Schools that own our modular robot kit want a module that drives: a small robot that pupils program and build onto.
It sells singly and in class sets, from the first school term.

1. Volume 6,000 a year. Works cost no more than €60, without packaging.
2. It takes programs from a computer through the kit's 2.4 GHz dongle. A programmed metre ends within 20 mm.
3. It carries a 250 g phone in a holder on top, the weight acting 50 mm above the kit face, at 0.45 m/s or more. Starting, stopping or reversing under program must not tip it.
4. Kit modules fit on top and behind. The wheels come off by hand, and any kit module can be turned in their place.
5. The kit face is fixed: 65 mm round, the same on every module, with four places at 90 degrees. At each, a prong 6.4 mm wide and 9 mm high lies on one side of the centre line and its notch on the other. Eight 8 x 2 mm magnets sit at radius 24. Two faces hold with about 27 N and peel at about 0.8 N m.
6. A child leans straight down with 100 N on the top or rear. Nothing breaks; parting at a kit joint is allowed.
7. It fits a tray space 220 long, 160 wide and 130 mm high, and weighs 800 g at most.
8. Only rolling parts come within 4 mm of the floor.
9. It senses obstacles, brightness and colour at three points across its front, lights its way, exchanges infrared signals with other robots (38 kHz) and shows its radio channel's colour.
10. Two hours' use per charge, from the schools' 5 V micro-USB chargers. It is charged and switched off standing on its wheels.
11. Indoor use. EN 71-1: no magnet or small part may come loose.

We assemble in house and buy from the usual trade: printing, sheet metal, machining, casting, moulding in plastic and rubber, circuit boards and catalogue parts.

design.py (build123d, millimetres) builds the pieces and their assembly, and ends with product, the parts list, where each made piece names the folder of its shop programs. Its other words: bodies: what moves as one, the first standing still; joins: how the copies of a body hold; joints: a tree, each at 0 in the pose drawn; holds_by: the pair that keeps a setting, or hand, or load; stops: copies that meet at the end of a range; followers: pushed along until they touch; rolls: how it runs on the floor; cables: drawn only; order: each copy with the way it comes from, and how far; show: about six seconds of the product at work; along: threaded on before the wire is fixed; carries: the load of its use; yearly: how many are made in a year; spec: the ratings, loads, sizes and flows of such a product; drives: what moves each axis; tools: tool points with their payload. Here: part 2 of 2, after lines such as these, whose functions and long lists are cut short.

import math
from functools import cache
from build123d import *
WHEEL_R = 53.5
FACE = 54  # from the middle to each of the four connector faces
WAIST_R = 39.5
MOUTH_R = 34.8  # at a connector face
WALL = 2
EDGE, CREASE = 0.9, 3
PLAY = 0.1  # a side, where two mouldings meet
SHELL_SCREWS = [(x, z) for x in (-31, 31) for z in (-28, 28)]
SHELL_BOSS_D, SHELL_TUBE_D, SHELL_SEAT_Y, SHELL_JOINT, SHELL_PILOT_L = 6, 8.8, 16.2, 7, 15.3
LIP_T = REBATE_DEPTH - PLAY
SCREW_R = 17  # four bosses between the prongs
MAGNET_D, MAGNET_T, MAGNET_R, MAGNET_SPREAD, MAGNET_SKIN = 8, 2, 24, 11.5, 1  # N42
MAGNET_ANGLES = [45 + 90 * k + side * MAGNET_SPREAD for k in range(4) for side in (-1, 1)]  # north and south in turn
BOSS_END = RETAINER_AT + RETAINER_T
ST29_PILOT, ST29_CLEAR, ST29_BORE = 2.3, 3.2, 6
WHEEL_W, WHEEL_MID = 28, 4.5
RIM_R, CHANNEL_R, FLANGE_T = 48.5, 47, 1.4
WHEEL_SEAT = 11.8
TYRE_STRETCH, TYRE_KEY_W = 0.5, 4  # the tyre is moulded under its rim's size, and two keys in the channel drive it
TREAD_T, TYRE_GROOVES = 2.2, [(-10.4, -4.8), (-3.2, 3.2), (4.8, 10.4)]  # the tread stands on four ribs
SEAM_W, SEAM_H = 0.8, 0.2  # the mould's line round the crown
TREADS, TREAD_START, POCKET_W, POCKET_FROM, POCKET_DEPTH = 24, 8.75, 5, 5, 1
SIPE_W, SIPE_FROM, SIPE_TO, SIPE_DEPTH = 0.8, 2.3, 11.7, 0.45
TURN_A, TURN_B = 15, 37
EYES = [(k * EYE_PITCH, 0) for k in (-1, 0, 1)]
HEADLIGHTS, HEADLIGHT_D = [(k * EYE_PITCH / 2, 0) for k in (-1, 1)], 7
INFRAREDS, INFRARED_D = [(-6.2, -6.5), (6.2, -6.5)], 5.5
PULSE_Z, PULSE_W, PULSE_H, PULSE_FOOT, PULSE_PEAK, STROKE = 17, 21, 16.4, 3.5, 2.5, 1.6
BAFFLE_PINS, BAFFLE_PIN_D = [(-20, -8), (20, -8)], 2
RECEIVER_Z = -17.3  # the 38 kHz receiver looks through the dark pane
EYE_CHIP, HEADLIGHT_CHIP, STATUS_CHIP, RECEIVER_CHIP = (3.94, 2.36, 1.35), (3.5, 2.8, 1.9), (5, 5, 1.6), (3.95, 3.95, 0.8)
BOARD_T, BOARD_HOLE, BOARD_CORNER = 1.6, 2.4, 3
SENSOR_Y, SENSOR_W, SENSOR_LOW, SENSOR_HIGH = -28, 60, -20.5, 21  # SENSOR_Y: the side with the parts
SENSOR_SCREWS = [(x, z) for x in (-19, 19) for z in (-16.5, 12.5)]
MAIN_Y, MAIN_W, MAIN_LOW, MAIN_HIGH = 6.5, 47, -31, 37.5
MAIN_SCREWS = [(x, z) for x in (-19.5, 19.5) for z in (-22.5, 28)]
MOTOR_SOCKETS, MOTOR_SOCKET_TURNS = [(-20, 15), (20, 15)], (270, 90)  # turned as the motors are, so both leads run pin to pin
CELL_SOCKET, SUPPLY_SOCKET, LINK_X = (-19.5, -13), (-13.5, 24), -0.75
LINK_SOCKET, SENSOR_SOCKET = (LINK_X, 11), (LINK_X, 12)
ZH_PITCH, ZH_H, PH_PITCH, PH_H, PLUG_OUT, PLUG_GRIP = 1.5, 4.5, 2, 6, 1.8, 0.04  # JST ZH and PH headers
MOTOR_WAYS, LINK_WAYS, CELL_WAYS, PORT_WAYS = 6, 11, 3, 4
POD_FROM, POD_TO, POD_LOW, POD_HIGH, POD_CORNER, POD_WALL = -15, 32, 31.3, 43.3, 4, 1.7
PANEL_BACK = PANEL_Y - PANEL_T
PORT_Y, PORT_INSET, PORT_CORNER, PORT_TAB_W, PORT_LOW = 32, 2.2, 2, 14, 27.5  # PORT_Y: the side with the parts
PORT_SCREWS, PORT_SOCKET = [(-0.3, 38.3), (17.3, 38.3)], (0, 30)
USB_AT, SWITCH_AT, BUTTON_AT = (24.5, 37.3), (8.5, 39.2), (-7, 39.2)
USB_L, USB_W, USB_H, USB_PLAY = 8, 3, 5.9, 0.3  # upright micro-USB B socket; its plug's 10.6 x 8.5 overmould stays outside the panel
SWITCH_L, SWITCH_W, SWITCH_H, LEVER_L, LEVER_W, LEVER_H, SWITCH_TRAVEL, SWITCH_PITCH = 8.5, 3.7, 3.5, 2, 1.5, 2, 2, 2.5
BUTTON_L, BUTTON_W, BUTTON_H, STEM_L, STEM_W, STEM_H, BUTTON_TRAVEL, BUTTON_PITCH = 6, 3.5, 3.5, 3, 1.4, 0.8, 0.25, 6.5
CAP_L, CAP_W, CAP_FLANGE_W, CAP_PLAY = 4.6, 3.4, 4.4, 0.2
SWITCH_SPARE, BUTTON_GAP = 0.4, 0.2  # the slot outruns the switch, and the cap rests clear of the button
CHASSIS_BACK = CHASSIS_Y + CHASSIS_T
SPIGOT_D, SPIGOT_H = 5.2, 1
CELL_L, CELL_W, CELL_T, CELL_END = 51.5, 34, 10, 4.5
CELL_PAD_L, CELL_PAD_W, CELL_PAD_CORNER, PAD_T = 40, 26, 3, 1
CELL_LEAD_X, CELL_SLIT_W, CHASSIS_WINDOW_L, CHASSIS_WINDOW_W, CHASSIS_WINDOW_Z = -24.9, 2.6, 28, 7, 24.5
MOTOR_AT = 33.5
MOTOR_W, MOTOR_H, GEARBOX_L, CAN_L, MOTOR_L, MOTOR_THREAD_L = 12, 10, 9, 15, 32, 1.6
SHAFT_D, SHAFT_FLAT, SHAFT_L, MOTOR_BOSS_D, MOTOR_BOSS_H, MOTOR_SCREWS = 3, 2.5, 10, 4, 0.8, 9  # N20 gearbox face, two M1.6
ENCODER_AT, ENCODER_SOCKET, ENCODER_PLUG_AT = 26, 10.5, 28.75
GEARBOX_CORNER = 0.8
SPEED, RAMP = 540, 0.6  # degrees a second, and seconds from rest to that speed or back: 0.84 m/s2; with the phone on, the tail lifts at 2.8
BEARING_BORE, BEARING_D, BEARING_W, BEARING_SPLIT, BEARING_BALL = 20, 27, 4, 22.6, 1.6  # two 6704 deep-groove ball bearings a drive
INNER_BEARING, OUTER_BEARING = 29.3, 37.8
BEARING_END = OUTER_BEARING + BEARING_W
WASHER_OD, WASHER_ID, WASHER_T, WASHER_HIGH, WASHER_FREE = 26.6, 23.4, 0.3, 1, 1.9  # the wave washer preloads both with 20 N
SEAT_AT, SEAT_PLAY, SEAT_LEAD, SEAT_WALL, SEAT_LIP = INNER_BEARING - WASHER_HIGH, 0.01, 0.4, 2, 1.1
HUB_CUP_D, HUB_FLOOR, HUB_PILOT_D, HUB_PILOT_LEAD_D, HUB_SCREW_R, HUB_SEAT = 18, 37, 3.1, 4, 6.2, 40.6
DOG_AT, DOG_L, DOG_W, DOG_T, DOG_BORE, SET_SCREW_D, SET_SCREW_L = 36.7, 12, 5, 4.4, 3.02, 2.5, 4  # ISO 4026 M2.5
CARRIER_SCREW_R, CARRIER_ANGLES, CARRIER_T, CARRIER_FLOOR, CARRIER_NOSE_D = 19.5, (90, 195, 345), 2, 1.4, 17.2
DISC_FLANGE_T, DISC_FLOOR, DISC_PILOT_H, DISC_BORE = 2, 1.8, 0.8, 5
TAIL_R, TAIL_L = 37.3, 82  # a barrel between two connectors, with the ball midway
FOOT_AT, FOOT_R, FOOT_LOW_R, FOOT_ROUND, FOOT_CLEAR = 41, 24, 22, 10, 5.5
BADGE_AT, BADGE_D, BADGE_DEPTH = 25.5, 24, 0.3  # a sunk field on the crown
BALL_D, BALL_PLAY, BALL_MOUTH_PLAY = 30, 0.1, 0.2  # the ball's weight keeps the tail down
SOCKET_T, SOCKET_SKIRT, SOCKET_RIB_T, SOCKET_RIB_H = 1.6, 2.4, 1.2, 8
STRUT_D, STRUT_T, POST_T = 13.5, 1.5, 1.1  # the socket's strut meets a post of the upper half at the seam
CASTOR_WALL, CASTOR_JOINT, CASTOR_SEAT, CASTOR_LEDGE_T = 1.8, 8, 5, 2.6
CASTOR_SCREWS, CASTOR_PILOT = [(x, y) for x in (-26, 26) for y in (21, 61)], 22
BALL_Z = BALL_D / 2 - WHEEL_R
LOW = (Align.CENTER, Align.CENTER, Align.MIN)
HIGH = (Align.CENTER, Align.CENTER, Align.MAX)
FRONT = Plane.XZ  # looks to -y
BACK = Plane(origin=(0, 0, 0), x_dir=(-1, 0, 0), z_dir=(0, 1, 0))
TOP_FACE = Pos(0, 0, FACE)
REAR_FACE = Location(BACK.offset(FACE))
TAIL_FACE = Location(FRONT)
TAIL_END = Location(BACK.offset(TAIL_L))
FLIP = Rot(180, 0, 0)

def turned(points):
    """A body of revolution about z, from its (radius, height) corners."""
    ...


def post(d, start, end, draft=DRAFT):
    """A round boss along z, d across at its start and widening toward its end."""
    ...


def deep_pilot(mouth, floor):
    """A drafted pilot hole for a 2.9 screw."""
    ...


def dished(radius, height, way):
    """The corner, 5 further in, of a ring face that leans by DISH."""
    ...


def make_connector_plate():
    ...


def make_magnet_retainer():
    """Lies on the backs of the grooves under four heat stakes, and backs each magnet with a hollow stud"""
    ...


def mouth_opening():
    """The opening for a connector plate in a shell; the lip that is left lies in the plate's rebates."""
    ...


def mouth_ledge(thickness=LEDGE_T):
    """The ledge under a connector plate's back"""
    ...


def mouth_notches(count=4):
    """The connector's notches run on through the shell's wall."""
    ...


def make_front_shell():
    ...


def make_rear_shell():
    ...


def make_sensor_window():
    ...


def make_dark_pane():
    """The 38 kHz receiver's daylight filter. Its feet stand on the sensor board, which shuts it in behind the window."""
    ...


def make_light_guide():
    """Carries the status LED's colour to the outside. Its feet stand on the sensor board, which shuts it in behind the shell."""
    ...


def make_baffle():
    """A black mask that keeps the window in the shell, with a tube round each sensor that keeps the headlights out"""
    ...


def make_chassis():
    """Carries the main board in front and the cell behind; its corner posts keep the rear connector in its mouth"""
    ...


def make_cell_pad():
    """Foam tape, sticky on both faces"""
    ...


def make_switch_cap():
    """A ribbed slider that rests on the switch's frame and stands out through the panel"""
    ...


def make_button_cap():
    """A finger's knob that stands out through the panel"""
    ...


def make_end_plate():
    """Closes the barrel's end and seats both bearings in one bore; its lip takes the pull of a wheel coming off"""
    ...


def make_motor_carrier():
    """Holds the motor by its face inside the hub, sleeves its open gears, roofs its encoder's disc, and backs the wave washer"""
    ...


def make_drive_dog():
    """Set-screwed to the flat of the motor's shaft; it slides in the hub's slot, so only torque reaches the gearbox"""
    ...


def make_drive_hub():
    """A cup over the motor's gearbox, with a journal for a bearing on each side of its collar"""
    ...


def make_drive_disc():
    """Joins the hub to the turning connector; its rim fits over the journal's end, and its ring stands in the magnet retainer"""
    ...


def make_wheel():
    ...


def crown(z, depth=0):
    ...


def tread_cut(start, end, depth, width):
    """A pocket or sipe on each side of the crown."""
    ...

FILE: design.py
@cache
def make_tyre():
    """As moulded. Stretched on, it lies on the rim with all four ribs and both lips, and measures 108 across, which the controller counts with."""
    half, foot = WHEEL_W / 2 - 0.2, WHEEL_W / 2 - FLANGE_T
    seat, lip = CHANNEL_R - TYRE_STRETCH, RIM_R - TYRE_STRETCH
    inside = [(lip, half), (lip, foot), (seat, foot - 0.3)]
    with BuildPart() as tyre:
        with BuildSketch(Plane.XZ) as section:
            with BuildLine():
                ThreePointArc(*[(crown(z), z) for z in (-half, 0, half)])
                Polyline((crown(half), half), *inside, *[(r, -z) for r, z in inside[::-1]], (crown(half), -half))
            make_face()
            fillet(section.vertices().group_by(Axis.X)[-1], 0.6)
            with Locations((WHEEL_R, 0)):
                Rectangle(1, SEAM_W, align=(Align.MAX, Align.CENTER))
            for start, end in TYRE_GROOVES:
                Polygon((seat, start), (crown(start, TREAD_T), start + 0.2), (crown(end, TREAD_T), end - 0.2), (seat, end), align=None, mode=Mode.SUBTRACT)
        revolve(axis=Axis.Z)
        with PolarLocations(0, TREADS, TREAD_START):
            add(tread_cut(POCKET_FROM, WHEEL_W / 2 + 1, POCKET_DEPTH, POCKET_W), mode=Mode.SUBTRACT)
        with PolarLocations(0, TREADS, TREAD_START - 180 / TREADS):
            add(tread_cut(SIPE_FROM, SIPE_TO, SIPE_DEPTH, SIPE_W), mode=Mode.SUBTRACT)
        Box(2 * lip - 0.2, TYRE_KEY_W, 2 * foot, mode=Mode.SUBTRACT)
    return tyre.part


# ---------------------------------------------------------------- castor, along +y from its connector's face


@cache
def castor_solid(inset=0):
    """The tail and its foot, or the room inside them."""
    r, start = (MOUTH_R - inset + 0.25, LIP_T) if inset else (MOUTH_R, 0)
    dish = dished(r, start, -1 if inset else 1)
    floor = FOOT_CLEAR - WHEEL_R + inset
    with BuildPart() as body:
        with BuildSketch() as tail:
            with BuildLine():
                ThreePointArc((r, start), (TAIL_R - inset, TAIL_L / 2), (r, TAIL_L - start))
                Polyline((r, TAIL_L - start), (dish[0], TAIL_L - dish[1]), (0, TAIL_L - dish[1]), (0, dish[1]), dish, (r, start))
            make_face()
            if not inset:
                fillet(tail.vertices().sort_by(Axis.X)[-2:], EDGE)
        revolve(axis=Axis.Y)
        with BuildSketch(Plane.XZ.offset(-FOOT_AT)) as foot:
            Polygon((0, floor), (FOOT_LOW_R - inset, floor), (FOOT_R - inset, -5), (0, -5), align=None)
            fillet(foot.vertices().group_by(Axis.Y)[0].sort_by(Axis.X)[-1], FOOT_ROUND - inset)
        revolve(axis=Axis((0, FOOT_AT, 0), (0, 0, 1)))
    return body.part


def castor_half(side):
    with BuildPart() as shell:
        add(castor_solid())
        add(castor_solid(CASTOR_WALL), mode=Mode.SUBTRACT)
        with Locations(TAIL_FACE, TAIL_END):
            add(mouth_opening(), mode=Mode.SUBTRACT)
            add(mouth_ledge(CASTOR_LEDGE_T))
            add(mouth_notches(), mode=Mode.SUBTRACT)
        split(bisect_by=Plane.XY, keep=Keep.TOP if side > 0 else Keep.BOTTOM)
    return shell.part


@cache
def make_castor_top():
    with BuildPart() as bosses:
        with Locations(*CASTOR_SCREWS):
            add(post(SHELL_BOSS_D - 0.2, CASTOR_JOINT - SPIGOT_H, WAIST_R, 0.7))  # each stands in a recess of the lower half
        with Locations((0, FOOT_AT)):  # takes the ball's load
            add(post(STRUT_D + POST_T, 0, WAIST_R, 0.5))
            add(post(STRUT_D - POST_T, 0, WAIST_R, -0.5), mode=Mode.SUBTRACT)
        add(castor_solid(WALL / 2), mode=Mode.INTERSECT)
    with BuildPart() as badge:
        with Locations((0, BADGE_AT, WAIST_R / 2)):
            Cylinder(BADGE_D / 2, WAIST_R, align=LOW)
        add(castor_solid(BADGE_DEPTH), mode=Mode.SUBTRACT)
    with BuildPart() as shell:
        add(castor_half(1))
        add(bosses.part)
        add(badge.part, mode=Mode.SUBTRACT)
        with Locations(*CASTOR_SCREWS):
            add(deep_pilot(CASTOR_JOINT - SPIGOT_H, CASTOR_PILOT), mode=Mode.SUBTRACT)
    return shell.part


@cache
def make_castor_bottom():
    cup, ledge = BALL_D / 2 + BALL_PLAY + SOCKET_T + PLAY, BALL_Z - SOCKET_SKIRT - 2 * PLAY
    with BuildPart() as rib:  # four of these centre the socket
        with BuildSketch(Plane.XY.offset(ledge + SOCKET_RIB_H)):
            with Locations((BALL_D / 2 + 0.6, 0)):
                Rectangle(FOOT_R, SOCKET_RIB_T, align=(Align.MIN, Align.CENTER))
        extrude(amount=-FOOT_R, taper=-0.6)
        add(post(2 * cup, ledge, 0), mode=Mode.SUBTRACT)
    with BuildPart() as bosses:
        with Locations(*CASTOR_SCREWS):
            add(post(SHELL_TUBE_D, CASTOR_JOINT, -WAIST_R, 0.7))
        with Locations((0, FOOT_AT)), PolarLocations(0, 4, 45):
            add(rib.part)
        add(castor_solid(WALL / 2), mode=Mode.INTERSECT)
    with BuildPart() as shell:
        add(castor_half(-1))
        add(bosses.part)
        with Locations(*CASTOR_SCREWS):
            add(post(ST29_BORE, CASTOR_SEAT, -WHEEL_R, 0.7), mode=Mode.SUBTRACT)
            add(post(ST29_CLEAR, CASTOR_JOINT, CASTOR_SEAT, 0), mode=Mode.SUBTRACT)
            add(post(SHELL_BOSS_D, CASTOR_JOINT - SPIGOT_H, CASTOR_JOINT, 5), mode=Mode.SUBTRACT)
        with Locations((0, FOOT_AT, BALL_Z)):  # a mouth smaller than the ball
            Sphere(BALL_D / 2 + BALL_MOUTH_PLAY, mode=Mode.SUBTRACT)
    return shell.part


@cache
def make_ball_socket():
    """An acetal cup about the ball's centre; its strut carries the floor's load straight up to the castor's top"""
    r, top = BALL_D / 2 + BALL_PLAY, -BALL_Z
    with BuildPart() as socket:
        add(post(STRUT_D + STRUT_T, top, 0, 0.5))
        add(post(STRUT_D - STRUT_T, top, 0, -0.5), mode=Mode.SUBTRACT)
        Sphere(r + SOCKET_T, arc_size1=0, align=LOW)
        Cylinder(r + SOCKET_T, SOCKET_SKIRT, align=HIGH)
        Sphere(r, arc_size1=0, align=LOW, mode=Mode.SUBTRACT)
        Cylinder(r, SOCKET_SKIRT, align=HIGH, mode=Mode.SUBTRACT)
    return socket.part


# ---------------------------------------------------------------- boards: x across, y up, parts on +z

MAIN_PLACE = Location(FRONT.offset(-MAIN_Y - BOARD_T))
SENSOR_PLACE = Location(FRONT.offset(-SENSOR_Y - BOARD_T))
PORT_PLACE = Location(BACK.offset(PORT_Y - BOARD_T))


def bare_board(width, low, high, screws, pins=()):
    with BuildPart() as board:
        with BuildSketch():
            with Locations((0, (low + high) / 2)):
                RectangleRounded(width, high - low, BOARD_CORNER)
            with Locations(*screws):
                Circle(BOARD_HOLE / 2, mode=Mode.SUBTRACT)
            for spot in pins:
                with Locations(spot):
                    Circle(BAFFLE_PIN_D / 2 + 0.1, mode=Mode.SUBTRACT)
        extrude(amount=BOARD_T)
    return board.part


@cache
def make_main_board():
    return bare_board(MAIN_W, MAIN_LOW, MAIN_HIGH, MAIN_SCREWS)


@cache
def make_sensor_board():
    return bare_board(SENSOR_W, SENSOR_LOW, SENSOR_HIGH, SENSOR_SCREWS, BAFFLE_PINS)


@cache
def make_port_board():
    """Carries the charging socket, the switch and the button behind the panel"""
    with BuildPart() as board:
        with BuildSketch() as outline:
            with Locations(((POD_FROM + POD_TO) / 2, (POD_LOW + POD_HIGH) / 2)):
                Rectangle(POD_TO - POD_FROM - 2 * PORT_INSET, POD_HIGH - POD_LOW - 2 * PORT_INSET)
            with Locations((0, PORT_LOW)):
                Rectangle(PORT_TAB_W, 10, align=(Align.CENTER, Align.MIN))
            fillet(outline.vertices(), PORT_CORNER)
            with Locations(*PORT_SCREWS):
                Circle(BOARD_HOLE / 2, mode=Mode.SUBTRACT)
        extrude(amount=BOARD_T)
    return board.part


# ---------------------------------------------------------------- bought parts


def make_gear_motor():
    """Micro metal gear motor with a Hall encoder on its rear shaft; its face is at z = 0."""
    with BuildPart() as motor:
        Box(MOTOR_W, MOTOR_H, MOTOR_THREAD_L, align=HIGH)
        with Locations((0, 0, -4.55), (0, 0, 1 - GEARBOX_L)):
            Box(MOTOR_W, MOTOR_H, 1, align=HIGH)
        fillet(motor.edges().filter_by(Axis.Z), GEARBOX_CORNER)
        with Locations((MOTOR_W / 2 - 1.1, 1.1 - MOTOR_H / 2, -0.5), (1.1 - MOTOR_W / 2, MOTOR_H / 2 - 1.1, -0.5)):
            Cylinder(0.9, GEARBOX_L - 1, align=HIGH)  # posts between the plates
        with Locations((-1.8, -1.8, 0.8 - GEARBOX_L)):
            Cylinder(2.9, 2.2, align=LOW)  # a middle gear
        Cylinder(MOTOR_BOSS_D / 2, MOTOR_BOSS_H, align=LOW)
        Cylinder(SHAFT_D / 2 + 0.03, 4, mode=Mode.SUBTRACT)
        with PolarLocations(MOTOR_SCREWS / 2, 2):
            Cylinder(0.8, 4, mode=Mode.SUBTRACT)
        with BuildSketch(Plane.XY.offset(-GEARBOX_L)):
            Circle(MOTOR_W / 2)
            Rectangle(MOTOR_W + 1, MOTOR_H, mode=Mode.INTERSECT)
        extrude(amount=-CAN_L)
        with Locations((0, 0, -GEARBOX_L - CAN_L)):
            Cylinder(2.5, 1, align=HIGH)  # rear bearing
            Cylinder(0.5, 6, align=HIGH)
            with PolarLocations(4, 2):
                Box(0.4, 1.8, 3, align=HIGH)  # terminals
        with Locations((0, (ENCODER_SOCKET - MOTOR_H / 2) / 2, -ENCODER_AT)):
            Box(MOTOR_W, ENCODER_SOCKET + MOTOR_H / 2, 1, align=HIGH)  # encoder board
        with Locations((0, ENCODER_SOCKET, -ENCODER_PLUG_AT)):
            add(socket_body(MOTOR_WAYS, ZH_PITCH, ZH_H).moved(Pos(0, 0, -ZH_H)), rotation=(-90, 0, 0))
        with Locations((0, 0, -MOTOR_L)):
            Cylinder(3.8, 3, align=LOW)  # magnet disc, seven pole pairs
    return motor.part


def make_motor_shaft():
    with BuildPart() as shaft:
        with BuildSketch(Plane.XY.offset(-4.5)):
            Circle(3.3)
            with PolarLocations(3.5, 22):
                Rectangle(0.9, 0.5)  # teeth of the last gear
        extrude(amount=2.5)
        Cylinder(SHAFT_D / 2, 4)
        with BuildSketch():  # the 3 mm D shaft, flat to +y
            Circle(SHAFT_D / 2)
            with Locations((0, SHAFT_FLAT - SHAFT_D / 2)):
                Rectangle(2 * SHAFT_D, SHAFT_D, align=(Align.CENTER, Align.MIN), mode=Mode.SUBTRACT)
        extrude(amount=SHAFT_L)
    return shaft.part


def make_ring(bore, outside, balls):
    """A bearing's ring."""
    with BuildPart() as ring:
        with BuildSketch(Plane.XZ):
            Polygon((bore / 2, 0), (outside / 2, 0), (outside / 2, BEARING_W), (bore / 2, BEARING_W), align=None)
            with Locations(((BEARING_BORE + BEARING_D) / 4, BEARING_W / 2)):
                Circle(BEARING_BALL / 2) if balls else Circle(BEARING_BALL / 2 + 0.02, mode=Mode.SUBTRACT)
        revolve(axis=Axis.Z)
    return ring.part


def wave(radius):
    """An edge of the wave washer's underside, with three crests."""
    rise, turns = (WASHER_HIGH - WASHER_T) / 2, [math.radians(a) for a in range(0, 360, 10)]
    return Edge.make_spline([(radius * math.cos(a), radius * math.sin(a), rise + rise * math.cos(3 * a)) for a in turns], periodic=True)


def make_wave_washer():
    with BuildPart() as washer:
        extrude(Face.make_surface_from_curves(wave(WASHER_ID / 2), wave(WASHER_OD / 2)), amount=WASHER_T, dir=(0, 0, 1))
    return washer.part


def make_set_screw():
    r = SET_SCREW_D / 2
    with BuildPart() as screw:
        add(turned([(0, -SET_SCREW_L), (r - 0.3, -SET_SCREW_L), (r, 0.3 - SET_SCREW_L), (r, 0), (0, 0)]))
        with BuildSketch():
            RegularPolygon(0.65, 6, major_radius=False)
        extrude(amount=-1.6, mode=Mode.SUBTRACT)
    return screw.part


def make_screw(d, length, head_d, head_h, point):
    with BuildPart() as screw:
        add(turned([(0, -length), (0.1 * d if point > d / 2 else 0.4 * d, -length), (d / 2, point - length), (d / 2, 0), (head_d / 2, 0),
                    (head_d / 2, 0.55 * head_h), (head_d / 3, head_h), (0, head_h)]))
        with BuildSketch(Plane.XY.offset(head_h)):
            Rectangle(0.55 * head_d, 0.2 * d)
            Rectangle(0.2 * d, 0.55 * head_d)
        extrude(amount=-0.55 * head_h, mode=Mode.SUBTRACT)
    return screw.part


def make_magnet():
    with BuildPart() as magnet:
        Cylinder(MAGNET_D / 2, MAGNET_T, align=LOW)
        chamfer(magnet.edges().filter_by(GeomType.CIRCLE), 0.2)
    return magnet.part


def make_ball():
    with BuildPart() as ball:
        Sphere(BALL_D / 2)
    return ball.part


def make_cell():
    with BuildPart() as cell:
        with Locations((-CELL_END / 2, 0, 0)):
            Box(CELL_L - CELL_END, CELL_W, CELL_T, align=LOW)
        fillet(cell.edges().filter_by(Axis.X), 3)
        with Locations(((CELL_L - CELL_END) / 2, 0, CELL_T / 2)):
            Box(CELL_END, CELL_W - 1.5, 3.6)  # protection board under tape
    return cell.part


def socket_size(ways, pitch):
    return (ways + 1) * pitch, 2.3 * pitch


def socket_body(ways, pitch, height):
    length, width = socket_size(ways, pitch)
    with BuildPart() as socket:
        Box(length, width + 0.05, height, align=LOW)
        with Locations((0, 0, 1.2)):
            Box(length - 1, width - 1, height, align=LOW, mode=Mode.SUBTRACT)
            with Locations((0, width / 2, 0)):
                Box(pitch, 1.2, height, align=LOW, mode=Mode.SUBTRACT)  # keyway
    return socket.part


def make_plug(ways, pitch, height):
    length, width = socket_size(ways, pitch)
    with BuildPart() as plug:
        with Locations((0, 0, 1.2)):
            Box(length - 1, width - 1 + PLUG_GRIP, height - 1.2, align=LOW)
            with Locations((0, width / 2 - 0.5, 0)):
                Box(pitch - 0.1, 0.9, height - 1.2, align=LOW)  # key
        with Locations((0, 0, height)):
            Box(length, width - 0.4, PLUG_OUT, align=LOW)
    return plug.part


def make_infrared_diode():
    with BuildPart() as diode:
        Cylinder(2.9, 1, align=LOW)
        Cylinder(2.5, 6.1, align=LOW)
        with Locations((0, 0, 6.1)):
            Sphere(2.5)
    return diode.part


@cache
def make_chip(length, width, height):
    """A sensor, light or receiver on the sensor board"""
    with BuildPart() as chip:
        Box(length, width, height, align=LOW)
    return chip.part


def make_switch_body():
    with BuildPart() as body:
        Box(SWITCH_L, SWITCH_W, SWITCH_H, align=LOW)
        with Locations((0, 0, SWITCH_H)):
            Box(LEVER_L + SWITCH_TRAVEL + 0.1, LEVER_W + 0.1, 1, align=HIGH, mode=Mode.SUBTRACT)
    return body.part


def make_switch_lever():
    with BuildPart() as lever:
        with Locations((0, 0, SWITCH_H + LEVER_H)):
            Box(LEVER_L, LEVER_W, LEVER_H + 0.95, align=HIGH)
    return lever.part


def make_button_body():
    with BuildPart() as body:
        Box(BUTTON_L, BUTTON_W, BUTTON_H, align=LOW)
        with Locations((0, 0, BUTTON_H)):
            Box(STEM_L + 0.1, STEM_W + 0.1, 1 + BUTTON_TRAVEL, align=HIGH, mode=Mode.SUBTRACT)
    return body.part


def make_button_stem():
    with BuildPart() as stem:
        with Locations((0, 0, BUTTON_H + STEM_H)):
            Box(STEM_L, STEM_W, STEM_H + 1, align=HIGH)
    return stem.part


def make_charging_socket():
    with BuildPart() as socket:
        with BuildSketch():
            RectangleRounded(USB_L - 0.5, USB_W - 0.5, 0.6)
        extrude(amount=USB_H)
        with BuildSketch(Plane.XY.offset(USB_H)):  # flared mouth
            RectangleRounded(USB_L, USB_W, 0.8)
        extrude(amount=-0.5, taper=20)
        with BuildSketch(Plane.XY.offset(USB_H)):  # micro-USB B: 6.9 x 1.85 round the tongue
            Polygon((-3.45, 0.9), (-3.45, -0.2), (-2.7, -0.95), (2.7, -0.95), (3.45, -0.2), (3.45, 0.9), align=None)
            with Locations((0, 0.3)):
                Rectangle(5, 0.6, mode=Mode.SUBTRACT)
        extrude(amount=-3.5, mode=Mode.SUBTRACT)
    return socket.part


# ---------------------------------------------------------------- places

AXLE = Pos(0, 0, WHEEL_R)
DRIVES = [AXLE * Location(Plane(origin=(0, 0, 0), x_dir=(0, 0, side), z_dir=(side, 0, 0))) for side in (-1, 1)]  # A, B
ROTORS = [drive * Rot(0, 0, turn) for drive, turn in zip(DRIVES, (-TURN_A, TURN_B))]
WHEELS = [rotor * Pos(0, 0, FACE) for rotor in ROTORS]
DOG_SCREW = Pos(0, SHAFT_FLAT - SHAFT_D / 2 + SET_SCREW_L, DOG_AT + DOG_T / 2) * Rot(-90, 0, 0)
CASTOR = AXLE * Pos(0, FACE, 0)
BALL = CASTOR * Pos(0, FOOT_AT, BALL_Z)
CONNECTORS = [AXLE * TOP_FACE, AXLE * REAR_FACE, CASTOR * TAIL_FACE, *WHEELS, *[wheel * FLIP for wheel in WHEELS], CASTOR * TAIL_END]
MAIN_TOP = AXLE * MAIN_PLACE * Pos(0, 0, BOARD_T)
SENSOR_TOP = AXLE * SENSOR_PLACE * Pos(0, 0, BOARD_T)
PORT_TOP = AXLE * PORT_PLACE * Pos(0, 0, BOARD_T)
LEVER_PLACE = PORT_TOP * Pos(*SWITCH_AT) * Pos(-SWITCH_TRAVEL / 2, 0)  # off
MOTOR_PORTS = [MAIN_TOP * Pos(*spot) * Rot(0, 0, turn) for spot, turn in zip(MOTOR_SOCKETS, MOTOR_SOCKET_TURNS)]
SUPPLY_PORTS = [MAIN_TOP * Pos(*SUPPLY_SOCKET) * Rot(0, 0, 90), AXLE * PORT_PLACE * Pos(*PORT_SOCKET) * Rot(0, 0, 180) * FLIP]
ENCODER_PORTS = [drive * Pos(0, ENCODER_SOCKET - ZH_H, MOTOR_AT - ENCODER_PLUG_AT) * Rot(-90, 0, 0) for drive in DRIVES]
LINK_PORTS = [MAIN_TOP * Pos(*LINK_SOCKET), AXLE * SENSOR_PLACE * Pos(*SENSOR_SOCKET) * FLIP]
CELL_PORT = MAIN_TOP * Pos(*CELL_SOCKET) * Rot(0, 0, 90)
CELL_PLACE = AXLE * Location(BACK.offset(CHASSIS_BACK + PAD_T))


def ring_of(place, radius, count, height, start=0):
    return [place * Rot(0, 0, start + 360 * k / count) * Pos(radius, 0, height) for k in range(count)]


def point(place, *at):
    return [round(v, 2) for v in (place * Pos(*at)).position]


def way(place, *along):
    return [round(v, 3) for v in (place * Pos(*along)).position - place.position]


def copies(name, *numbers):
    return [f"{name}-{n}" for n in numbers]


def run_of(name, count, k=0):
    """The k-th lot of so many copies."""
    return copies(name, *range(count * k + 1, count * (k + 1) + 1))


if __name__ == "__main__":
    plate, retainer, magnet = make_connector_plate(), make_magnet_retainer(), make_magnet()
    short_screw, long_screw = make_screw(2.2, 6.5, 4.2, 1.8, 1.75), make_screw(2.2, 9.5, 4.2, 1.8, 1.75)
    shell_screw, castor_screw = make_screw(2.9, 32, 5.5, 2.4, 2.3), make_screw(2.9, 9.5, 5.5, 2.4, 2.3)
    motor, shaft, motor_screw = make_gear_motor(), make_motor_shaft(), make_screw(1.6, 3, 3.2, 1.3, 0.2)
    inner_ring, outer_ring = make_ring(BEARING_BORE, BEARING_SPLIT, True), make_ring(BEARING_SPLIT + 0.1, BEARING_D, False)
    motor_socket, motor_plug = socket_body(MOTOR_WAYS, ZH_PITCH, ZH_H), make_plug(MOTOR_WAYS, ZH_PITCH, ZH_H)
    link_socket, link_plug = socket_body(LINK_WAYS, ZH_PITCH, ZH_H), make_plug(LINK_WAYS, ZH_PITCH, ZH_H)
    supply_socket, supply_plug = socket_body(PORT_WAYS, ZH_PITCH, ZH_H), make_plug(PORT_WAYS, ZH_PITCH, ZH_H)
    washer, set_screw, bearing_heights = make_wave_washer(), make_set_screw(), (INNER_BEARING, OUTER_BEARING)
    assembly = Compound(children=[
        AXLE * make_front_shell(),  # Front shell-1
        AXLE * make_rear_shell(),  # Rear shell-1
        AXLE * make_sensor_window(),  # Sensor window-1
        AXLE * make_dark_pane(),  # Dark pane-1
        AXLE * make_light_guide(),  # Light guide-1
        AXLE * make_baffle(),  # Baffle-1
        AXLE * make_chassis(),  # Chassis-1
        AXLE * MAIN_PLACE * make_main_board(),  # Main board-1
        AXLE * SENSOR_PLACE * make_sensor_board(),  # Sensor board-1
        SENSOR_TOP * Pos(*INFRAREDS[0]) * make_infrared_diode(),  # Infrared receiver-1
        SENSOR_TOP * Pos(*INFRAREDS[1]) * make_infrared_diode(),  # Infrared sender-1
        *[SENSOR_TOP * Pos(*spot) * make_chip(*EYE_CHIP) for spot in EYES],  # Front sensor
        *[SENSOR_TOP * Pos(*spot) * make_chip(*HEADLIGHT_CHIP) for spot in HEADLIGHTS],  # Headlight
        SENSOR_TOP * Pos(0, PULSE_Z) * make_chip(*STATUS_CHIP),  # Status light-1
        SENSOR_TOP * Pos(0, RECEIVER_Z) * make_chip(*RECEIVER_CHIP),  # Signal receiver-1
        CELL_PLACE * Pos(0, 0, -PAD_T) * make_cell_pad(),  # Cell pad-1
        CELL_PLACE * make_cell(),  # Cell-1
        AXLE * PORT_PLACE * make_port_board(),  # Port board-1
        PORT_TOP * Pos(*USB_AT) * make_charging_socket(),  # Charging socket-1
        PORT_TOP * Pos(*SWITCH_AT) * make_switch_body(),  # Power switch-1
        LEVER_PLACE * make_switch_lever(),  # Power switch lever-1
        LEVER_PLACE * Pos(0, 0, PANEL_BACK - CAP_PLAY - PORT_Y) * make_switch_cap(),  # Switch cap-1
        PORT_TOP * Pos(*BUTTON_AT) * make_button_body(),  # Pairing button-1
        PORT_TOP * Pos(*BUTTON_AT) * make_button_stem(),  # Pairing button stem-1
        PORT_TOP * Pos(*BUTTON_AT, PANEL_BACK - PORT_Y) * make_button_cap(),  # Button cap-1
        *[port * supply_socket for port in SUPPLY_PORTS],  # Supply socket
        *[port * supply_plug for port in SUPPLY_PORTS],  # Supply plug
        *[port * motor_socket for port in MOTOR_PORTS],  # Motor socket
        *[port * motor_plug for port in MOTOR_PORTS + ENCODER_PORTS],  # Motor plug
        *[port * link_socket for port in LINK_PORTS],  # Link socket
        *[port * link_plug for port in LINK_PORTS],  # Link plug
        CELL_PORT * socket_body(CELL_WAYS, PH_PITCH, PH_H),  # Cell socket-1
        CELL_PORT * make_plug(CELL_WAYS, PH_PITCH, PH_H),  # Cell plug-1
        *[place * plate for place in CONNECTORS],  # Connector plate
        *[place * retainer for place in CONNECTORS],  # Magnet retainer
        *[place * Rot(0, 0, a) * Pos(MAGNET_R, 0, -MAGNET_SKIN - MAGNET_T) * magnet for place in CONNECTORS for a in MAGNET_ANGLES],  # Magnet
        *[drive * make_end_plate() for drive in DRIVES],  # End plate
        *[drive * make_motor_carrier() for drive in DRIVES],  # Motor carrier
        *[drive * Pos(0, 0, MOTOR_AT) * motor for drive in DRIVES],  # Gear motor
        *[rotor * Pos(0, 0, MOTOR_AT) * shaft for rotor in ROTORS],  # Motor shaft
        *[drive * Pos(0, 0, at) * outer_ring for drive in DRIVES for at in bearing_heights],  # Bearing outer ring
        *[drive * Pos(0, 0, at) * inner_ring for drive in DRIVES for at in bearing_heights],  # Bearing inner ring
        *[drive * Pos(0, 0, SEAT_AT) * washer for drive in DRIVES],  # Wave washer
        *[rotor * make_drive_dog() for rotor in ROTORS],  # Drive dog
        *[rotor * DOG_SCREW * set_screw for rotor in ROTORS],  # Dog screw
        *[rotor * make_drive_hub() for rotor in ROTORS],  # Drive hub
        *[rotor * make_drive_disc() for rotor in ROTORS],  # Drive disc
        *[wheel * make_wheel() for wheel in WHEELS],  # Wheel
        *[wheel * Pos(0, 0, WHEEL_MID) * make_tyre() for wheel in WHEELS],  # Tyre
        CASTOR * make_castor_top(),  # Castor top-1
        CASTOR * make_castor_bottom(),  # Castor bottom-1
        BALL * make_ball_socket(),  # Ball socket-1
        BALL * make_ball(),  # Castor ball-1
        *[AXLE * Pos(x, SHELL_SEAT_Y, z) * Rot(-90, 0, 0) * shell_screw for x, z in SHELL_SCREWS],  # Shell screw
        *[MAIN_TOP * Pos(*spot) * short_screw for spot in MAIN_SCREWS],  # Main board screw
        *[AXLE * SENSOR_PLACE * Pos(*spot) * FLIP * short_screw for spot in SENSOR_SCREWS],  # Sensor board screw
        *[p * motor_screw for drive in DRIVES for p in ring_of(drive, MOTOR_SCREWS / 2, 2, MOTOR_AT + CARRIER_FLOOR)],  # Motor screw
        *[drive * Rot(0, 0, a) * Pos(CARRIER_SCREW_R, 0, SEAT_AT - CARRIER_T) * FLIP * short_screw for drive in DRIVES for a in CARRIER_ANGLES],  # Carrier screw
        *[p * FLIP * short_screw for rotor in ROTORS for p in ring_of(rotor, HUB_SCREW_R, 2, HUB_SEAT)],  # Hub screw
        *[p * FLIP * short_screw for wheel in WHEELS for p in ring_of(wheel, SCREW_R, 4, -BOSS_END - DISC_FLANGE_T, 45)],  # Disc screw
        *[p * long_screw for wheel in WHEELS for p in ring_of(wheel, SCREW_R, 4, WHEEL_SEAT, 45)],  # Wheel screw
        *[AXLE * PORT_PLACE * Pos(*spot) * FLIP * short_screw for spot in PORT_SCREWS],  # Port board screw
        *[CASTOR * Pos(x, y, CASTOR_SEAT) * FLIP * castor_screw for x, y in CASTOR_SCREWS],  # Castor screw
    ])

WHITE = "#eceaf4 plastic"
MOTOR = "micro metal gear motor 12 x 10, 6 V, 100:1, 90 rpm, 0.069 N m, with Hall encoder"
BEARING = "deep-groove ball bearing 6704 ZZ, 20 x 27 x 4, 0.7 kN static"
SWITCH = "miniature top-lever slide switch, SPDT, 50 V 0.5 A, 2 N"
BUTTON = "tactile switch 6 x 3.5 x 4.3, through-hole, 1.6 N"
WASHER = f"wave spring washer for bearing 6704, {WASHER_OD} x {WASHER_ID} x {WASHER_T}, free height {WASHER_FREE}, 20 N"


def made(name, material, finish):
    return {name: {"folder": name.lower().replace(" ", "_"), "material": material, "finish": finish}}


def bought(name, kind, material, finish, grams):
    return {name: {"bought": kind, "material": material, "finish": finish, "grams": grams}}


PIECES = {
    **made("Front shell", "ABS", WHITE), **made("Rear shell", "ABS", WHITE),
    **made("Sensor window", "PC", "#70747f plastic"), **made("Dark pane", "PC", "#26262b plastic"),
    **made("Light guide", "PC", "#b9b6a2 plastic"), **made("Baffle", "ABS", "black plastic"),
    **made("Chassis", "ABS", "black plastic"), **made("Cell pad", "foam", "dark grey foam"),
    **made("Main board", "FR4", "green plastic"), **made("Sensor board", "FR4", "black plastic"), **made("Port board", "FR4", "green plastic"),
    **made("Switch cap", "ABS", WHITE), **made("Button cap", "ABS", WHITE),
    "Connector plate": {"folder": "connector_plate", "material": "ABS", "finish": WHITE, "set": True}, **made("Magnet retainer", "ABS", WHITE),
    "Drive dog": {"folder": "drive_dog", "material": "brass C360", "finish": "brass"},
    **made("End plate", "PBT-GF30", "light grey plastic"), **made("Motor carrier", "PA6-GF30", "black plastic"),
    **made("Drive hub", "aluminium 6061-T6", "aluminium"), **made("Drive disc", "PA6-GF30", "black plastic"),
    **made("Wheel", "ABS", WHITE), **made("Tyre", "rubber NR", "#2b2a2d rubber"),
    **made("Castor top", "ABS", WHITE), **made("Castor bottom", "ABS", WHITE), **made("Ball socket", "acetal (POM)", "white plastic"),
    "Gear motor": {"bought": MOTOR, "material": "steel", "finish": "zinc steel", "grams": 16.5,
                   "threads": [{"male": False, "d": 1.6, "pitch": 0.35, "from": [x, 0, 0], "to": [x, 0, -MOTOR_THREAD_L]} for x in (-MOTOR_SCREWS / 2, MOTOR_SCREWS / 2)]},
    **bought("Motor shaft", MOTOR, "steel", "steel", 1.5),
    **bought("Cell", "lithium polymer pouch cell 103450, 3.7 V, 1800 mAh, with protection board, thermistor and leads", "foil pouch, lithium polymer", "silver foil", 35),
    **bought("Power switch", SWITCH, "zinc steel", "zinc steel", 0.24), **bought("Power switch lever", SWITCH, "pom", "black plastic", 0.04),
    **bought("Pairing button", BUTTON, "zinc steel", "zinc steel", 0.15), **bought("Pairing button stem", BUTTON, "pom", "black plastic", 0.01),
    **bought("Charging socket", "micro-USB B socket, upright, with through-hole legs, 1.8 A", "stainless steel", "steel", 0.3),
    **bought("Bearing outer ring", BEARING, "bearing steel", "steel", 3.5), **bought("Bearing inner ring", BEARING, "bearing steel", "steel", 2.4),
    "Wave washer": {"bought": WASHER, "material": "spring steel", "finish": "bright steel", "grams": 0.3, "flexible": True},
    **bought("Supply socket", "JST ZH header, 4 ways, 1 A", "PA6", "white plastic", 0.15),
    **bought("Supply plug", "JST ZH plug, 4 ways, 1 A", "PA6", "white plastic", 0.1),
    **bought("Infrared sender", "infrared LED 5 mm, 940 nm, 100 mA", "epoxy", "clear", 0.3),
    **bought("Infrared receiver", "infrared photodiode 5 mm, 940 nm", "epoxy", "#4a4a55 plastic", 0.3),
    **bought("Front sensor", "light, colour and proximity sensor, I2C, 3.94 x 2.36 x 1.35", "epoxy", "black plastic", 0.03),
    **bought("Headlight", "white LED, surface mount, 3.5 x 2.8 x 1.9", "epoxy", "white plastic", 0.03),
    **bought("Status light", "RGB LED, surface mount, 5 x 5 x 1.6", "epoxy", "white plastic", 0.08),
    **bought("Signal receiver", "infrared receiver module 38 kHz, surface mount, 3.95 x 3.95 x 0.8", "epoxy", "black plastic", 0.03),
    **bought("Motor socket", "JST ZH header, 6 ways, 1 A", "PA6", "white plastic", 0.2),
    **bought("Motor plug", "JST ZH plug, 6 ways, 1 A", "PA6", "white plastic", 0.15),
    **bought("Link socket", "JST ZH header, 11 ways, 1 A", "PA6", "white plastic", 0.3),
    **bought("Link plug", "JST ZH plug, 11 ways, 1 A", "PA6", "white plastic", 0.25),
    **bought("Cell socket", "JST PH header, 3 ways, 2 A", "PA6", "white plastic", 0.2),
    **bought("Cell plug", "JST PH plug, 3 ways, 2 A", "PA6", "white plastic", 0.15),
    "Magnet": {"bought": "MAGNET 8x2"}, "Castor ball": {"bought": f"BALL {BALL_D}"},
    "Shell screw": {"bought": "TAPPING 2.9x32"}, "Castor screw": {"bought": "TAPPING 2.9x9.5"},
    "Wheel screw": {"bought": "TAPPING 2.2x9.5"},
    "Motor screw": {"bought": "ISO7045 M1.6x3"}, "Dog screw": {"bought": "ISO4026 M2.5x4"},  # both are set with thread lock
    **{f"{name} screw": {"bought": "TAPPING 2.2x6.5"} for name in ("Main board", "Sensor board", "Port board", "Carrier", "Hub", "Disc")},
}

UP, DOWN, AHEAD, BEHIND, LEFT, RIGHT = [0, 0, 1], [0, 0, -1], [0, -1, 0], [0, 1, 0], [-1, 0, 0], [1, 0, 0]
SENSOR_PARTS = ["Infrared sender-1", "Infrared receiver-1", *run_of("Front sensor", 3), *run_of("Headlight", 2), "Status light-1", "Signal receiver-1"]


def put(names, come_from=None, travel=20):
    return {"put": [names] if isinstance(names, str) else names, **({"from": come_from, "travel": travel} if come_from else {})}


def connector(k):
    return [f"Connector plate-{k + 1}", f"Magnet retainer-{k + 1}", *run_of("Magnet", len(MAGNET_ANGLES), k)]


def facing_magnets(a, b):
    """The pairs of magnets that pull two mated connectors together."""
    spots = lambda k: {name: (CONNECTORS[k] * Rot(0, 0, turn) * Pos(MAGNET_R, 0)).position for name, turn in zip(connector(k)[2:], MAGNET_ANGLES)}
    return [(one, other) for one, p in spots(a).items() for other, q in spots(b).items() if (p - q).length < 1]


def turning(k):
    """All that turns with drive A (0) or B (1)."""
    return [*connector(3 + k), *connector(5 + k), *run_of("Hub screw", 2, k), *run_of("Disc screw", 4, k), *run_of("Wheel screw", 4, k),
            *run_of("Bearing inner ring", 2, k), *[f"{name}-{k + 1}" for name in ("Motor shaft", "Drive dog", "Dog screw", "Drive hub", "Drive disc", "Wheel", "Tyre")]]


def connector_steps(k):
    plate, retainer, *magnets = connector(k)
    back = way(CONNECTORS[k], 0, 0, -1)
    return {"group": f"connector {k + 1}", "steps": [put(plate), put(magnets, back), put(retainer, back)]}


def drive_steps(k):
    """A drive is stacked on its connector's back, each part from the same side."""
    n, out, back = k + 1, way(DRIVES[k], 0, 0, 1), way(DRIVES[k], 0, 0, -1)
    inner, outer = zip(run_of("Bearing outer ring", 2, k), run_of("Bearing inner ring", 2, k))
    return [{"group": f"motor {n}", "steps": [put([f"Gear motor-{n}", f"Motor shaft-{n}"]), put(f"Motor carrier-{n}", out, 45), put(run_of("Motor screw", 2, k), out),
                                              put(f"Drive dog-{n}", out), put(f"Dog screw-{n}", way(ROTORS[k], 0, 1, 0), 10)]},
            {"group": f"spindle {n}", "steps": [put(f"Drive hub-{n}"), put(list(outer), out), put(list(inner), back)]},
            {"group": f"bearing {n}", "steps": [put(f"End plate-{n}"), put(f"@spindle {n}", back)]},
            {"group": f"drive {n}", "steps": [put(f"@connector {4 + k}"), put(f"Drive disc-{n}", back), put(run_of("Disc screw", 4, k), back),
                                              put(f"@bearing {n}", back), put(run_of("Hub screw", 2, k), back, 30), put(f"Wave washer-{n}", back),
                                              put(f"@motor {n}", back, 25), put(run_of("Carrier screw", len(CARRIER_ANGLES), k), back)]},
            {"group": f"wheel {n}", "steps": [put(f"Wheel-{n}"), put(f"Tyre-{n}", out, 40), put(f"@connector {6 + k}", back, 40), put(run_of("Wheel screw", 4, k), out)]}]


def wire(d, colour, *points):
    return {"d": d, "finish": f"{colour} pvc", "through": [["body", [round(x, 2), round(y, 2), round(z + WHEEL_R, 2)], list(along)] for (x, y, z), along in points]}


def row(ways, pitch):
    return [(k - (ways - 1) / 2) * pitch for k in range(ways)]


PLUG_Y = MAIN_Y - ZH_H - PLUG_OUT
ENCODER_X, ENCODER_Y = MOTOR_AT - ENCODER_PLUG_AT, -ENCODER_SOCKET - PLUG_OUT
MOTOR_WIRES = [wire(0.8, colour, ((side * ENCODER_X, ENCODER_Y, side * at), AHEAD), (((side * ENCODER_X + x) / 2, ENCODER_Y - 7, z / 2 + side * at), (side * 0.7, 0, 0.7)),
                    ((x, ENCODER_Y + 2, z + side * at), BEHIND), ((x, PLUG_Y, z + side * at), BEHIND))
               for side, (x, z) in zip((-1, 1), MOTOR_SOCKETS) for at, colour in zip(row(MOTOR_WAYS, ZH_PITCH), ("red", "black", "yellow", "green", "blue", "white"))]

# The link is 116 long and lies folded in the top neck, so that the front half can lie beside the rear while it is plugged in
LINK_Y = SENSOR_Y + BOARD_T + ZH_H + PLUG_OUT
FOLD_Y, FOLD_R, FOLD_LOW, FOLD_HIGH = -23.5, 3, 22.5, 37

FOLDS = [(FOLD_Y + step * FOLD_R, z, along) for step, z, along in (
    (0, FOLD_LOW - 1, UP), (0, FOLD_HIGH, UP), (1, FOLD_HIGH + FOLD_R, BEHIND), (2, FOLD_HIGH, DOWN), (2, FOLD_LOW, DOWN), (3, FOLD_LOW - FOLD_R, BEHIND),
    (4, FOLD_LOW, UP), (4, FOLD_HIGH, UP), (5, FOLD_HIGH + FOLD_R, BEHIND), (6, FOLD_HIGH, DOWN), (6, LINK_SOCKET[1] + 2 * FOLD_R, DOWN))]
LINK_PATH = [(LINK_Y, SENSOR_SOCKET[1], BEHIND), (LINK_Y + FOLD_R, SENSOR_SOCKET[1] + FOLD_R, UP), (LINK_Y, SENSOR_SOCKET[1] + 2 * FOLD_R, AHEAD),
             *FOLDS, (PLUG_Y, LINK_SOCKET[1], BEHIND)]
LINK_WIRES = [wire(0.8, colour, *[((LINK_X + at, y, z), along) for y, z, along in LINK_PATH])
              for at, colour in zip(row(LINK_WAYS, ZH_PITCH), ("red", "black", *["grey"] * (LINK_WAYS - 2)))]

CELL_Y, LOOP_Y, LOOP_R = CHASSIS_BACK + PAD_T + CELL_T / 2 - 1.8, -12, 4.2
CELL_WIRES = [wire(1.2, colour, *[((x, y, CELL_SOCKET[1] + at), along) for x, y, along in (
                  (CELL_LEAD_X, CELL_Y, AHEAD), (CELL_LEAD_X, LOOP_Y, AHEAD), (CELL_LEAD_X + LOOP_R, LOOP_Y - LOOP_R, RIGHT),
                  (CELL_LEAD_X + 2 * LOOP_R, LOOP_Y, BEHIND), (CELL_SOCKET[0], MAIN_Y - PH_H - PLUG_OUT, BEHIND))])
              for at, colour in zip(row(CELL_WAYS, PH_PITCH), ("red", "black", "yellow"))]

# The supply lead goes over the chassis and round the main board's upper corner
SUPPLY_Y, SUPPLY_X, SUPPLY_Z = PORT_Y - BOARD_T - ZH_H - PLUG_OUT, -25.5, 35.5
SUPPLY_WIRES = [wire(0.8, colour, ((at, SUPPLY_Y, PORT_SOCKET[1]), AHEAD), ((-9, 18, SUPPLY_Z + at), LEFT), ((SUPPLY_X + 7, 17, SUPPLY_Z + at), LEFT),
                     ((SUPPLY_X, 10, SUPPLY_Z + at), AHEAD), ((SUPPLY_X, 0, SUPPLY_Z + at), AHEAD),
                     ((SUPPLY_X + 6, -8, SUPPLY_SOCKET[1] + 5 + at), (0.8, 0, -0.6)), ((SUPPLY_SOCKET[0], PLUG_Y, SUPPLY_SOCKET[1] + at), BEHIND))
                for at, colour in zip(row(PORT_WAYS, ZH_PITCH), ("red", "black", "yellow", "green"))]

product = {
    "name": "Spin drive module with wheels and castor",
    "yearly": 6000,
    "pieces": PIECES,
    "bodies": {"body": ["Front shell-1", "Rear shell-1"], "wheel A": turning(0), "wheel B": turning(1), "ball": ["Castor ball-1"],
               "slider": ["Power switch lever-1", "Switch cap-1"], "button": ["Button cap-1"], "stem": ["Pairing button stem-1"]},
    "joins": [
        *[[*connector(k)[:2], "stake"] for k in range(len(CONNECTORS))],
        *[[magnet, connector(k)[0], "press"] for k in range(len(CONNECTORS)) for magnet in connector(k)[2:]],
        *[[*pair, "magnet"] for faces in ((2, 1), (5, 3), (6, 4)) for pair in facing_magnets(*faces)[::4]],
        *[[f"Tyre-{n}", f"Wheel-{n}", "snap"] for n in (1, 2)],  # a tyre is stretched over the flange and lies keyed in its channel
        *[[ring, f"Drive hub-{k + 1}", "press"] for k in (0, 1) for ring in run_of("Bearing inner ring", 2, k)],
        ["Cell pad-1", "Chassis-1", "glue"], ["Cell-1", "Cell pad-1", "glue"],
        *[[name, "Main board-1", "solder"] for name in ("Motor socket-1", "Motor socket-2", "Link socket-1", "Cell socket-1", "Supply socket-1")],
        *[[name, "Port board-1", "solder"] for name in ("Power switch-1", "Pairing button-1", "Charging socket-1", "Supply socket-2")],
        *[[name, "Sensor board-1", "solder"] for name in (*SENSOR_PARTS, "Link socket-2")],
        # A plug holds by its friction lock and is pulled by hand
        *[[f"{kind} plug-{n}", f"{kind} socket-{n}", "press"] for kind, n in (("Motor", 1), ("Motor", 2), ("Link", 1), ("Link", 2), ("Supply", 1), ("Supply", 2), ("Cell", 1))],
        ["Motor plug-3", "Gear motor-1", "press"], ["Motor plug-4", "Gear motor-2", "press"],
    ],
    "joints": [
        {"name": "drive A", "type": "hinge", "on": "body", "moves": "wheel A", "at": point(DRIVES[0], 0, 0, (INNER_BEARING + BEARING_END) / 2), "axis": [1, 0, 0]},
        {"name": "drive B", "type": "hinge", "on": "body", "moves": "wheel B", "at": point(DRIVES[1], 0, 0, (INNER_BEARING + BEARING_END) / 2), "axis": [1, 0, 0]},
        {"name": "castor", "type": "ball", "on": "body", "moves": "ball", "at": point(BALL, 0, 0, 0), "axis": [1, 0, 0]},
        {"name": "power", "type": "slide", "on": "body", "moves": "slider", "at": point(LEVER_PLACE, 0, 0, SWITCH_H), "axis": LEFT,
         "range": [0, SWITCH_TRAVEL], "holds_by": ["Power switch-1", "Power switch lever-1"]},
        {"name": "pairing", "type": "slide", "on": "body", "moves": "button", "at": point(PORT_TOP, *BUTTON_AT, PANEL_BACK - PORT_Y), "axis": AHEAD,
         "range": [0, BUTTON_GAP + BUTTON_TRAVEL], "holds_by": "hand"},  # the button's spring returns it
        {"name": "contact", "type": "slide", "on": "body", "moves": "stem", "at": point(PORT_TOP, *BUTTON_AT, BUTTON_H), "axis": AHEAD, "range": [0, BUTTON_TRAVEL]},
    ],
    "stops": [{"joint": "power", "at": at, "between": ["Power switch lever-1", "Power switch-1"]} for at in (0, SWITCH_TRAVEL)]
    + [{"joint": "pairing", "at": 0, "between": ["Button cap-1", "Rear shell-1"]},
       {"joint": "contact", "at": BUTTON_TRAVEL, "between": ["Pairing button stem-1", "Pairing button-1"]}],
    "followers": [{"joint": "contact", "between": ["Pairing button stem-1", "Button cap-1"], "toward": -1}],
    # The controller ramps every change of speed ("accel", degrees/s2). While both wheels push backward, which lifts the tail,
    # it turns the driver's current limit down to 0.055 N m a wheel; the tail lifts at 0.07 with the phone on.
    "drives": [{"joint": f"drive {side}", "by": [f"Gear motor-{n}", f"Motor shaft-{n}"], "rated": 0.069, "peak": 0.15, "speed": SPEED, "accel": round(SPEED / RAMP), "brake": False}
               for side, n in (("A", 1), ("B", 2))],
    "tools": [{"on": "Connector plate-1", "at": point(CONNECTORS[0], 0, 0, 0), "payload_kg": 0.25}],  # a phone in its holder, whose weight acts 50 higher
    "rolls": {"along": AHEAD, "wheels": [["drive A", "Tyre-1"], ["drive B", "Tyre-2"], ["castor.turn", "Castor ball-1"]]},
    "carries": [{"on": ["Connector plate-1"], "newtons": 2.5}],
    # Rails. VBAT: the cell, 3.7 V, 1.9 A with both motors stalled, by the cell lead (plus, minus, thermistor) through a 2 A resettable fuse and a MOSFET that the power switch opens.
    #   VBUS: micro-USB, 5 V, 0.5 A, by the supply lead (VBUS, ground, switch, button) into the charger, 0.4 A, and the regulator, so the status light shows the charge with the switch off.
    #   VM: step-up converter, 6 V, 0.9 A; 100 uF and a suppressor that clamps at 12 V take what braking or a push sends back. 3V3: linear regulator, 0.2 A.
    # Motors A and B: one H-bridge of the DRV8848 each, limited to 0.42 A at most, on wires 1 and 6 of the motor lead; wires 2 to 5 feed and read its Hall encoder.
    # Three light, colour and proximity sensors (I2C through a multiplexer), headlights, infrared sender, 38 kHz receiver and status LED: sensor board, by the eleven-way link.
    # The module has no brake and no stop button: the power switch cuts VM, and the controller puts the driver to sleep on overload, loss of radio or while it charges.
    "cables": MOTOR_WIRES + LINK_WIRES + CELL_WIRES + SUPPLY_WIRES,
    "order": [
        *[connector_steps(k) for k in range(len(CONNECTORS))], *drive_steps(0), *drive_steps(1),
        {"group": "sensor board", "steps": [put("Sensor board-1"), put(SENSOR_PARTS, AHEAD), put("Link socket-2", BEHIND)]},
        {"group": "front", "steps": [put("Front shell-1"), *[put(f"{name}-1", BEHIND, 50) for name in ("Sensor window", "Dark pane", "Light guide", "Baffle")],
                                     put("@sensor board", BEHIND, 50), put(run_of("Sensor board screw", 4), BEHIND, 40), put("Link plug-2", BEHIND, 40)]},
        {"group": "main board", "steps": [put("Main board-1"), put(["Motor socket-1", "Motor socket-2", "Link socket-1", "Cell socket-1", "Supply socket-1"], AHEAD)]},
        {"group": "port board", "steps": [put("Port board-1"), put("Charging socket-1", BEHIND), put(["Power switch-1", "Power switch lever-1"], BEHIND),
                                          put(["Pairing button-1", "Pairing button stem-1"], BEHIND), put("Supply socket-2", AHEAD)]},
        {"group": "chassis", "steps": [put("Chassis-1"), put("Cell pad-1", BEHIND, 40), put("Cell-1", BEHIND, 40), put("@main board", AHEAD), put(run_of("Main board screw", 4), AHEAD)]},
        {"group": "castor", "steps": [put("Castor bottom-1"), put("Castor ball-1", UP, 70), put("Ball socket-1", UP, 70),
                                      put("@connector 3", UP, 50), put("@connector 8", UP, 50), put("Castor top-1", UP, 50), put(run_of("Castor screw", len(CASTOR_SCREWS)), DOWN, 50)]},
        put("Rear shell-1"), put("@connector 2", AHEAD, 70), put(["Switch cap-1", "Button cap-1"], AHEAD, 50), put("@port board", AHEAD, 50),
        put(run_of("Port board screw", 2), AHEAD, 40), put("Supply plug-2", AHEAD, 40), put("@chassis", AHEAD, 60),
        put("@drive 1", AHEAD, 60), put("@drive 2", AHEAD, 60), put("@connector 1", AHEAD, 50),
        put([*run_of("Motor plug", 4), "Supply plug-1", "Link plug-1"], AHEAD, 30), put("Cell plug-1", AHEAD, 30),
        put("@front", AHEAD, 60), put(run_of("Shell screw", 4), BEHIND, 50),
        put("@castor", BEHIND, 30), put("@wheel 1", LEFT, 30), put("@wheel 2", RIGHT, 30),
    ],
    "show": [{"move": {"power": SWITCH_TRAVEL}, "seconds": 0.3}, {"light": True, "seconds": 0.5}, {"move": {"roll": 340}, "seconds": 1.8},
             {"move": {"roll": -120}, "seconds": 2.4}, {"move": {"roll": 0}, "seconds": 1}],
    "spec": {"grams": 760,
             "size": [145, 198.5, 116.5], "volts": 3.7, "run_hours": 2,
             "loads": [{"on": name, "newtons": 100, "way": DOWN} for name in ("Connector plate-1", "Castor top-1")]},  # a child leans on it
}
